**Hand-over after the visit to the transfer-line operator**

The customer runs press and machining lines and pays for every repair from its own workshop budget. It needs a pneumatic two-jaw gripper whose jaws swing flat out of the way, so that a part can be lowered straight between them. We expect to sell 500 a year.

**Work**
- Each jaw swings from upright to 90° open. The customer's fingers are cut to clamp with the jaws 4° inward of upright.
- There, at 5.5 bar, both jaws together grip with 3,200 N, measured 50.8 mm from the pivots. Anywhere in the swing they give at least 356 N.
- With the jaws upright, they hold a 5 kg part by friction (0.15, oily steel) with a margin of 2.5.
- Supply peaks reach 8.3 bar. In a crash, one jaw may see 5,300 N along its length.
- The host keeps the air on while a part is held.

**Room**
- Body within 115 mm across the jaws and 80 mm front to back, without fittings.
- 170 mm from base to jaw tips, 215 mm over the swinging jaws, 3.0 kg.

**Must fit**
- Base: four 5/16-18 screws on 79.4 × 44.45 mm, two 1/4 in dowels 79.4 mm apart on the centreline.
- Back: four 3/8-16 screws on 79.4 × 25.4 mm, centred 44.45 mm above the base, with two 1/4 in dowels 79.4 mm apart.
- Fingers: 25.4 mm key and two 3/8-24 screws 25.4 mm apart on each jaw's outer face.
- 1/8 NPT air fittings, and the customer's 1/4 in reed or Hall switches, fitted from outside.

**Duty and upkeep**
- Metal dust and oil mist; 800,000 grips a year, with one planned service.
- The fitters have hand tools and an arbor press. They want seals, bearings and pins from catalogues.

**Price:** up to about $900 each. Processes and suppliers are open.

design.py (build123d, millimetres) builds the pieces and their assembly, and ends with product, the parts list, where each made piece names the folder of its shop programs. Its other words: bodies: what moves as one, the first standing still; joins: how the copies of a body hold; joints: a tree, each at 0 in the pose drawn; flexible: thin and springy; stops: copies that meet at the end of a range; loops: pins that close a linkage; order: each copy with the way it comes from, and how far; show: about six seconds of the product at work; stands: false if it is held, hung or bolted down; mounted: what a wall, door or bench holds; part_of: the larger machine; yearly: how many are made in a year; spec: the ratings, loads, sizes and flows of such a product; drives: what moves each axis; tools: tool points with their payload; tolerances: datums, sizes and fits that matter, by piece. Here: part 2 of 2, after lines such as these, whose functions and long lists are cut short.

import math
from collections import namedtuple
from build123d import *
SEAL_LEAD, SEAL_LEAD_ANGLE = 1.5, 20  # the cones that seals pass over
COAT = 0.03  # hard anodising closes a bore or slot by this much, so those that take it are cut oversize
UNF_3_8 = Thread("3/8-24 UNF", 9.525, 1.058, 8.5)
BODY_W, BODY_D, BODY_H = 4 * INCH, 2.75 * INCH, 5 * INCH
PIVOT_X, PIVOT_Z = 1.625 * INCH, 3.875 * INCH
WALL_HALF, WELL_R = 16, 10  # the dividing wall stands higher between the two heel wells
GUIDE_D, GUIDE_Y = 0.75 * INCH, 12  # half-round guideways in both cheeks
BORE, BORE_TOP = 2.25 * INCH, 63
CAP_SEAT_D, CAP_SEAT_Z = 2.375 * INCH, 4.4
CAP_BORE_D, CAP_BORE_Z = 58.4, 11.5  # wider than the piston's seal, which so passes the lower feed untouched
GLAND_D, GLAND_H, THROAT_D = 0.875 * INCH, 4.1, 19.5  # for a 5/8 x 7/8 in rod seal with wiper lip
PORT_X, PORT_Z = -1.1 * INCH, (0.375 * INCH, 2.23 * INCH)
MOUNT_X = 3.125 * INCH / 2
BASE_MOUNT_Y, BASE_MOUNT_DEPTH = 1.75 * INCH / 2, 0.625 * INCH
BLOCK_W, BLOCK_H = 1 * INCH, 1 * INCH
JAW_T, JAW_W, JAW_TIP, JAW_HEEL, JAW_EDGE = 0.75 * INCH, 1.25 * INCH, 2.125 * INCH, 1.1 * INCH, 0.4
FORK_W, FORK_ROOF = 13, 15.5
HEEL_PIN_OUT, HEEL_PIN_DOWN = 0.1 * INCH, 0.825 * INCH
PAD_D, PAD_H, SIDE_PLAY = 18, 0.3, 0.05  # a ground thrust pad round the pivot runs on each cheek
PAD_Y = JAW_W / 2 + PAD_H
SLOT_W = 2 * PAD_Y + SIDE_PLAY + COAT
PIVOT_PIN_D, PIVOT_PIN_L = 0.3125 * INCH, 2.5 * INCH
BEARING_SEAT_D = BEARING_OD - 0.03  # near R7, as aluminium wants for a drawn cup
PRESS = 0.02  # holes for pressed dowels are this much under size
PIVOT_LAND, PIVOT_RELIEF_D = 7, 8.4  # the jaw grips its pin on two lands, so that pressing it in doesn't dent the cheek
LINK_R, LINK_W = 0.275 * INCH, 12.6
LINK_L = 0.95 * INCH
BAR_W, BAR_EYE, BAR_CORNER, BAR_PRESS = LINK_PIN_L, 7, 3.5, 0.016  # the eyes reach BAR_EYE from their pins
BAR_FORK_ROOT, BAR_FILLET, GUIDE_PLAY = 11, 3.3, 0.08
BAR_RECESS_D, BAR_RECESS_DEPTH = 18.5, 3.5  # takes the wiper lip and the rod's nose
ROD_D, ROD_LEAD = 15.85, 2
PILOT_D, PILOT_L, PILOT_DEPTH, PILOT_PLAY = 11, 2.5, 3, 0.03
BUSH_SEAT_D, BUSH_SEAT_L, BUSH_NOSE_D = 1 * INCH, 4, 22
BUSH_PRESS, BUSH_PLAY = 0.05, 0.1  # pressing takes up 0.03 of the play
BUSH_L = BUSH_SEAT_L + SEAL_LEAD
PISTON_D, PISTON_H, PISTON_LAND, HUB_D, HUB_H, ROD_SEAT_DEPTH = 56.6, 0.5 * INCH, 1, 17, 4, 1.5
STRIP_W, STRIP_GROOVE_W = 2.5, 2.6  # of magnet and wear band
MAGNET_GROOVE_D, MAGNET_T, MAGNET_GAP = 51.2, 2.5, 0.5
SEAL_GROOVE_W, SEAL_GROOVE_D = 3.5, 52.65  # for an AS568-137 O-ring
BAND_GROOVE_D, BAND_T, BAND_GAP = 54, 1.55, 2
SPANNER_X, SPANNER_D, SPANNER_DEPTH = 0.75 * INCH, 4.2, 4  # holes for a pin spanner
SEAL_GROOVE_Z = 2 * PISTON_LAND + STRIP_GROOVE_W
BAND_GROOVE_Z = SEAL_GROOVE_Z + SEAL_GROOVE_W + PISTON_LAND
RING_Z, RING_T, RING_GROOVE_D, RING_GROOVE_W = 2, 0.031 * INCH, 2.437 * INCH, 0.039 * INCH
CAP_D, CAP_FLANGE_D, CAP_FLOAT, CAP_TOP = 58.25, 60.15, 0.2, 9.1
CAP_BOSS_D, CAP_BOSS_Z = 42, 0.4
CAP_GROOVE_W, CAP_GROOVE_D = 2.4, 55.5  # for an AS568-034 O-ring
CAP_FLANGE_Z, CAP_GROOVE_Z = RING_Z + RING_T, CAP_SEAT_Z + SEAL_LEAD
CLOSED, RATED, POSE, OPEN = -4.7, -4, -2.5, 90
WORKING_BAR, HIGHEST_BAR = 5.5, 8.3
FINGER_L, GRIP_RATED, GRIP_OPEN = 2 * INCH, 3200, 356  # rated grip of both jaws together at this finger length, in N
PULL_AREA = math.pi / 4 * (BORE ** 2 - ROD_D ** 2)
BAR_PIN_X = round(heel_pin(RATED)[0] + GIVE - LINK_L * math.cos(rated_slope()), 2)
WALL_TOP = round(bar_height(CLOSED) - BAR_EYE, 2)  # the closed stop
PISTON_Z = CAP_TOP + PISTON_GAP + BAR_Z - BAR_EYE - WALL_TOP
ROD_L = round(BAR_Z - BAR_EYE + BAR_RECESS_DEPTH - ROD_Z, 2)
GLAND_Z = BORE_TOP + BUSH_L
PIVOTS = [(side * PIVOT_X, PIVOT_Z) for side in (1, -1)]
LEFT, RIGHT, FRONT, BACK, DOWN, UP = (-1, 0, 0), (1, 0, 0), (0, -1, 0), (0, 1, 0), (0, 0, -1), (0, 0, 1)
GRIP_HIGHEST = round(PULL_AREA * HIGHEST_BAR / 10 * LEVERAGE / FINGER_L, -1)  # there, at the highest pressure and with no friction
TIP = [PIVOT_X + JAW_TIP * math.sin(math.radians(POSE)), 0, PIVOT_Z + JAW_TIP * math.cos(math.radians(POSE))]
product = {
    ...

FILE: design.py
    "tolerances": {
        "Body": {"general": "ISO 2768-mK", "datums": [[MOUNT_X, BASE_MOUNT_Y / 2, 0], [(BORE + COAT) / 2, 0, BORE_TOP / 2], [0, BODY_D / 2, BODY_H / 2]],
                 "features": [{"at": [(BORE + COAT) / 2, 0, BORE_TOP / 2], "size": "H8", "ra": 0.4},
                              {"at": [CAP_BORE_D / 2, 0, CAP_TOP], "size": "H8", "ra": 0.8},
                              {"at": [CAP_SEAT_D / 2, 0, RING_Z / 2], "size": "H10"},
                              {"at": [RING_GROOVE_D / 2, 0, RING_Z + RING_GROOVE_W / 2], "size": "H11"},
                              {"at": [(RING_GROOVE_D + CAP_SEAT_D) / 4, 0, RING_Z], "place": 0.05},
                              {"at": [CAP_SEAT_D / 2 - 0.2, 0, CAP_SEAT_Z], "place": 0.05},
                              {"at": [GLAND_D / 2, 0, GLAND_Z + GLAND_H / 2], "size": "H8", "ra": 0.8},
                              {"at": [BUSH_SEAT_D / 2, 0, BORE_TOP + BUSH_SEAT_L / 2], "size": "H7"},
                              {"at": [(WALL_HALF + THROAT_D / 2) / 2, 0, WALL_TOP], "place": 0.05},
                              *[{"at": [x, (BODY_D + SLOT_W) / 4, z], "d": BEARING_SEAT_D, "size": "H7", "position": 0.04} for x, z in PIVOTS],
                              *[{"at": [0, side * (GUIDE_Y + (GUIDE_D + COAT) / 2), PIVOT_Z], "size": "H7", "position": 0.04, "ra": 0.8} for side in (1, -1)],
                              *[{"at": [PIVOT_X / 2, side * SLOT_W / 2, PIVOT_Z], "place": 0.015, "ra": 0.8} for side in (1, -1)]]},
        "Jaw": {"general": "ISO 2768-mK", "datums": [[PAD_D / 3, PAD_Y, 0], [0, PAD_Y - PIVOT_LAND / 2, 0]],
                "features": [{"at": [0, PAD_Y - PIVOT_LAND / 2, 0], "d": PIVOT_PIN_D - PRESS, "size": "H6"},
                             {"at": [PAD_D / 3, -PAD_Y, 0], "place": 0.005, "ra": 0.4},
                             {"at": [HEEL_PIN_OUT, (JAW_W + FORK_W) / 4, -HEEL_PIN_DOWN], "size": "H6", "position": 0.04}]},
        "Cross bar": {"general": "ISO 2768-mK", "datums": [[0, GUIDE_Y + GUIDE_D / 4, -BAR_EYE], [PILOT_D / 2, 0, BAR_RECESS_DEPTH + PILOT_DEPTH / 2 - BAR_EYE]],
                      "features": [{"at": [PILOT_D / 2, 0, BAR_RECESS_DEPTH + PILOT_DEPTH / 2 - BAR_EYE], "size": "H7"},
                                   {"at": [(PILOT_D + BAR_RECESS_D) / 4, 0, BAR_RECESS_DEPTH - BAR_EYE], "place": 0.05},
                                   *[{"at": [0, side * (GUIDE_Y + (GUIDE_D - GUIDE_PLAY) / 2), 0], "size": "h8", "position": 0.04} for side in (1, -1)],
                                   *[{"at": [side * BAR_PIN_X, (BAR_W + FORK_W) / 4, 0], "size": "H6", "position": 0.04} for side in (1, -1)]]},
        "Piston": {"general": "ISO 2768-mK", "datums": [[(ROD_D + UNF_3_8.d) / 4, 0, PISTON_H - ROD_SEAT_DEPTH], [(ROD_D + PILOT_PLAY) / 2, 0, PISTON_H - ROD_SEAT_DEPTH / 2]],
                   "features": [{"at": [(ROD_D + PILOT_PLAY) / 2, 0, PISTON_H - ROD_SEAT_DEPTH / 2], "size": "H7"},
                                {"at": [SPANNER_X, SPANNER_D, 0], "place": 0.1},
                                {"at": [PISTON_D / 2, 0, BAND_GROOVE_Z - PISTON_LAND / 2], "size": "h9"},
                                {"at": [MAGNET_GROOVE_D / 2, 0, PISTON_LAND + STRIP_GROOVE_W / 2], "size": "h10"},
                                {"at": [SEAL_GROOVE_D / 2, 0, SEAL_GROOVE_Z + SEAL_GROOVE_W / 2], "size": "h8", "ra": 0.8},
                                {"at": [BAND_GROOVE_D / 2, 0, BAND_GROOVE_Z + STRIP_GROOVE_W / 2], "size": "h8"}]},
        "End cap": {"general": "ISO 2768-mK", "datums": [[(CAP_BOSS_D + CAP_D) / 4, 0, CAP_FLANGE_Z], [CAP_D / 2, 0, (CAP_SEAT_Z + CAP_GROOVE_Z) / 2]],
                    "features": [{"at": [CAP_D / 2, 0, (CAP_SEAT_Z + CAP_GROOVE_Z) / 2], "size": "h9"},
                                 {"at": [CAP_FLANGE_D / 2, 0, (CAP_FLANGE_Z + CAP_SEAT_Z) / 2], "size": "h9"},
                                 {"at": [(CAP_FLANGE_D + CAP_D) / 4, 0, CAP_SEAT_Z - CAP_FLOAT], "place": 0.05},
                                 {"at": [CAP_BOSS_D / 2, 0, CAP_TOP], "place": 0.1},
                                 {"at": [CAP_GROOVE_D / 2, 0, CAP_GROOVE_Z + CAP_GROOVE_W / 2], "size": "h8", "ra": 0.8}]},
        "Toggle link": {"general": "ISO 2768-mK", "datums": [[0, 0, LINK_W / 2]],
                        "features": [{"at": [end * LINK_L / 2, 0, 0], "size": "H7", "position": 0.02, "ra": 0.8} for end in (1, -1)]},
        "Piston rod": {"general": "ISO 2768-mK", "datums": [[ROD_D / 2, 0, ROD_L / 2], [(ROD_D + UNF_3_8.d) / 4, 0, 0]],
                       "features": [{"at": [ROD_D / 2, 0, ROD_L / 2], "size": "h7", "ra": 0.4},
                                    {"at": [(PILOT_D - PILOT_PLAY) / 2, 0, ROD_L + PILOT_L / 2], "size": "h7"},
                                    {"at": [PILOT_D / 2 + 1, 0, ROD_L], "place": 0.1}]},
        "Rod bush": {"general": "ISO 2768-mK", "datums": [[(BUSH_SEAT_D + BUSH_NOSE_D) / 4, 0, BUSH_SEAT_L], [(BUSH_SEAT_D + BUSH_PRESS) / 2, 0, BUSH_SEAT_L / 2]],
                     "features": [{"at": [(BUSH_SEAT_D + BUSH_PRESS) / 2, 0, BUSH_SEAT_L / 2], "size": "h6"},
                                  {"at": [BUSH_NOSE_D / 2, 0, BUSH_L - SEAL_LEAD / 2], "size": "h11"},
                                  {"at": [(ROD_D + BUSH_PLAY) / 2, 0, BUSH_L / 2], "size": "H7", "position": 0.02, "ra": 0.8}]},
    },
    "spec": {
        "size": [None, BODY_D, BODY_H + BLOCK_H],
        "grams": 2730,
        "mates": [["Body-1", "1/8 NPT"], ["Body-1", "3/8-16"], ["Body-1", "5/16-18"], ["Jaw-1", "3/8-24"], ["Jaw-2", "3/8-24"]],
        "loads": [
            {"in": "Body-1", "bar": HIGHEST_BAR},
            {"on": "Jaw-1", "newtons": GRIP_HIGHEST / 2, "way": RIGHT, "at": [TIP[0], 0, PIVOT_Z + FINGER_L]},
            {"on": "Jaw-2", "newtons": GRIP_HIGHEST / 2, "way": LEFT, "at": [-TIP[0], 0, PIVOT_Z + FINGER_L]},
            {"on": "Jaw-1", "newtons": 5300, "way": DOWN, "at": TIP},
        ],
        "work": [{"drive": "piston", "by": "fluid", "out": "right jaw", "travel": OPEN - CLOSED, "newtons": GRIP_OPEN * FINGER_L,
                  "rated": round(PULL_AREA * WORKING_BAR / 10)}],
        "flows": [
            {"of": "air", "bar": HIGHEST_BAR, "in": [PORT_X, 3 - BODY_D / 2, PORT_Z[0]], "out": [22, 0, (CAP_TOP + PISTON_Z) / 2], "bore": 2},
            {"of": "air", "bar": HIGHEST_BAR, "in": [PORT_X, 3 - BODY_D / 2, PORT_Z[1]], "out": [18, 0, BORE_TOP - 10], "bore": 2},
        ],
    },
}
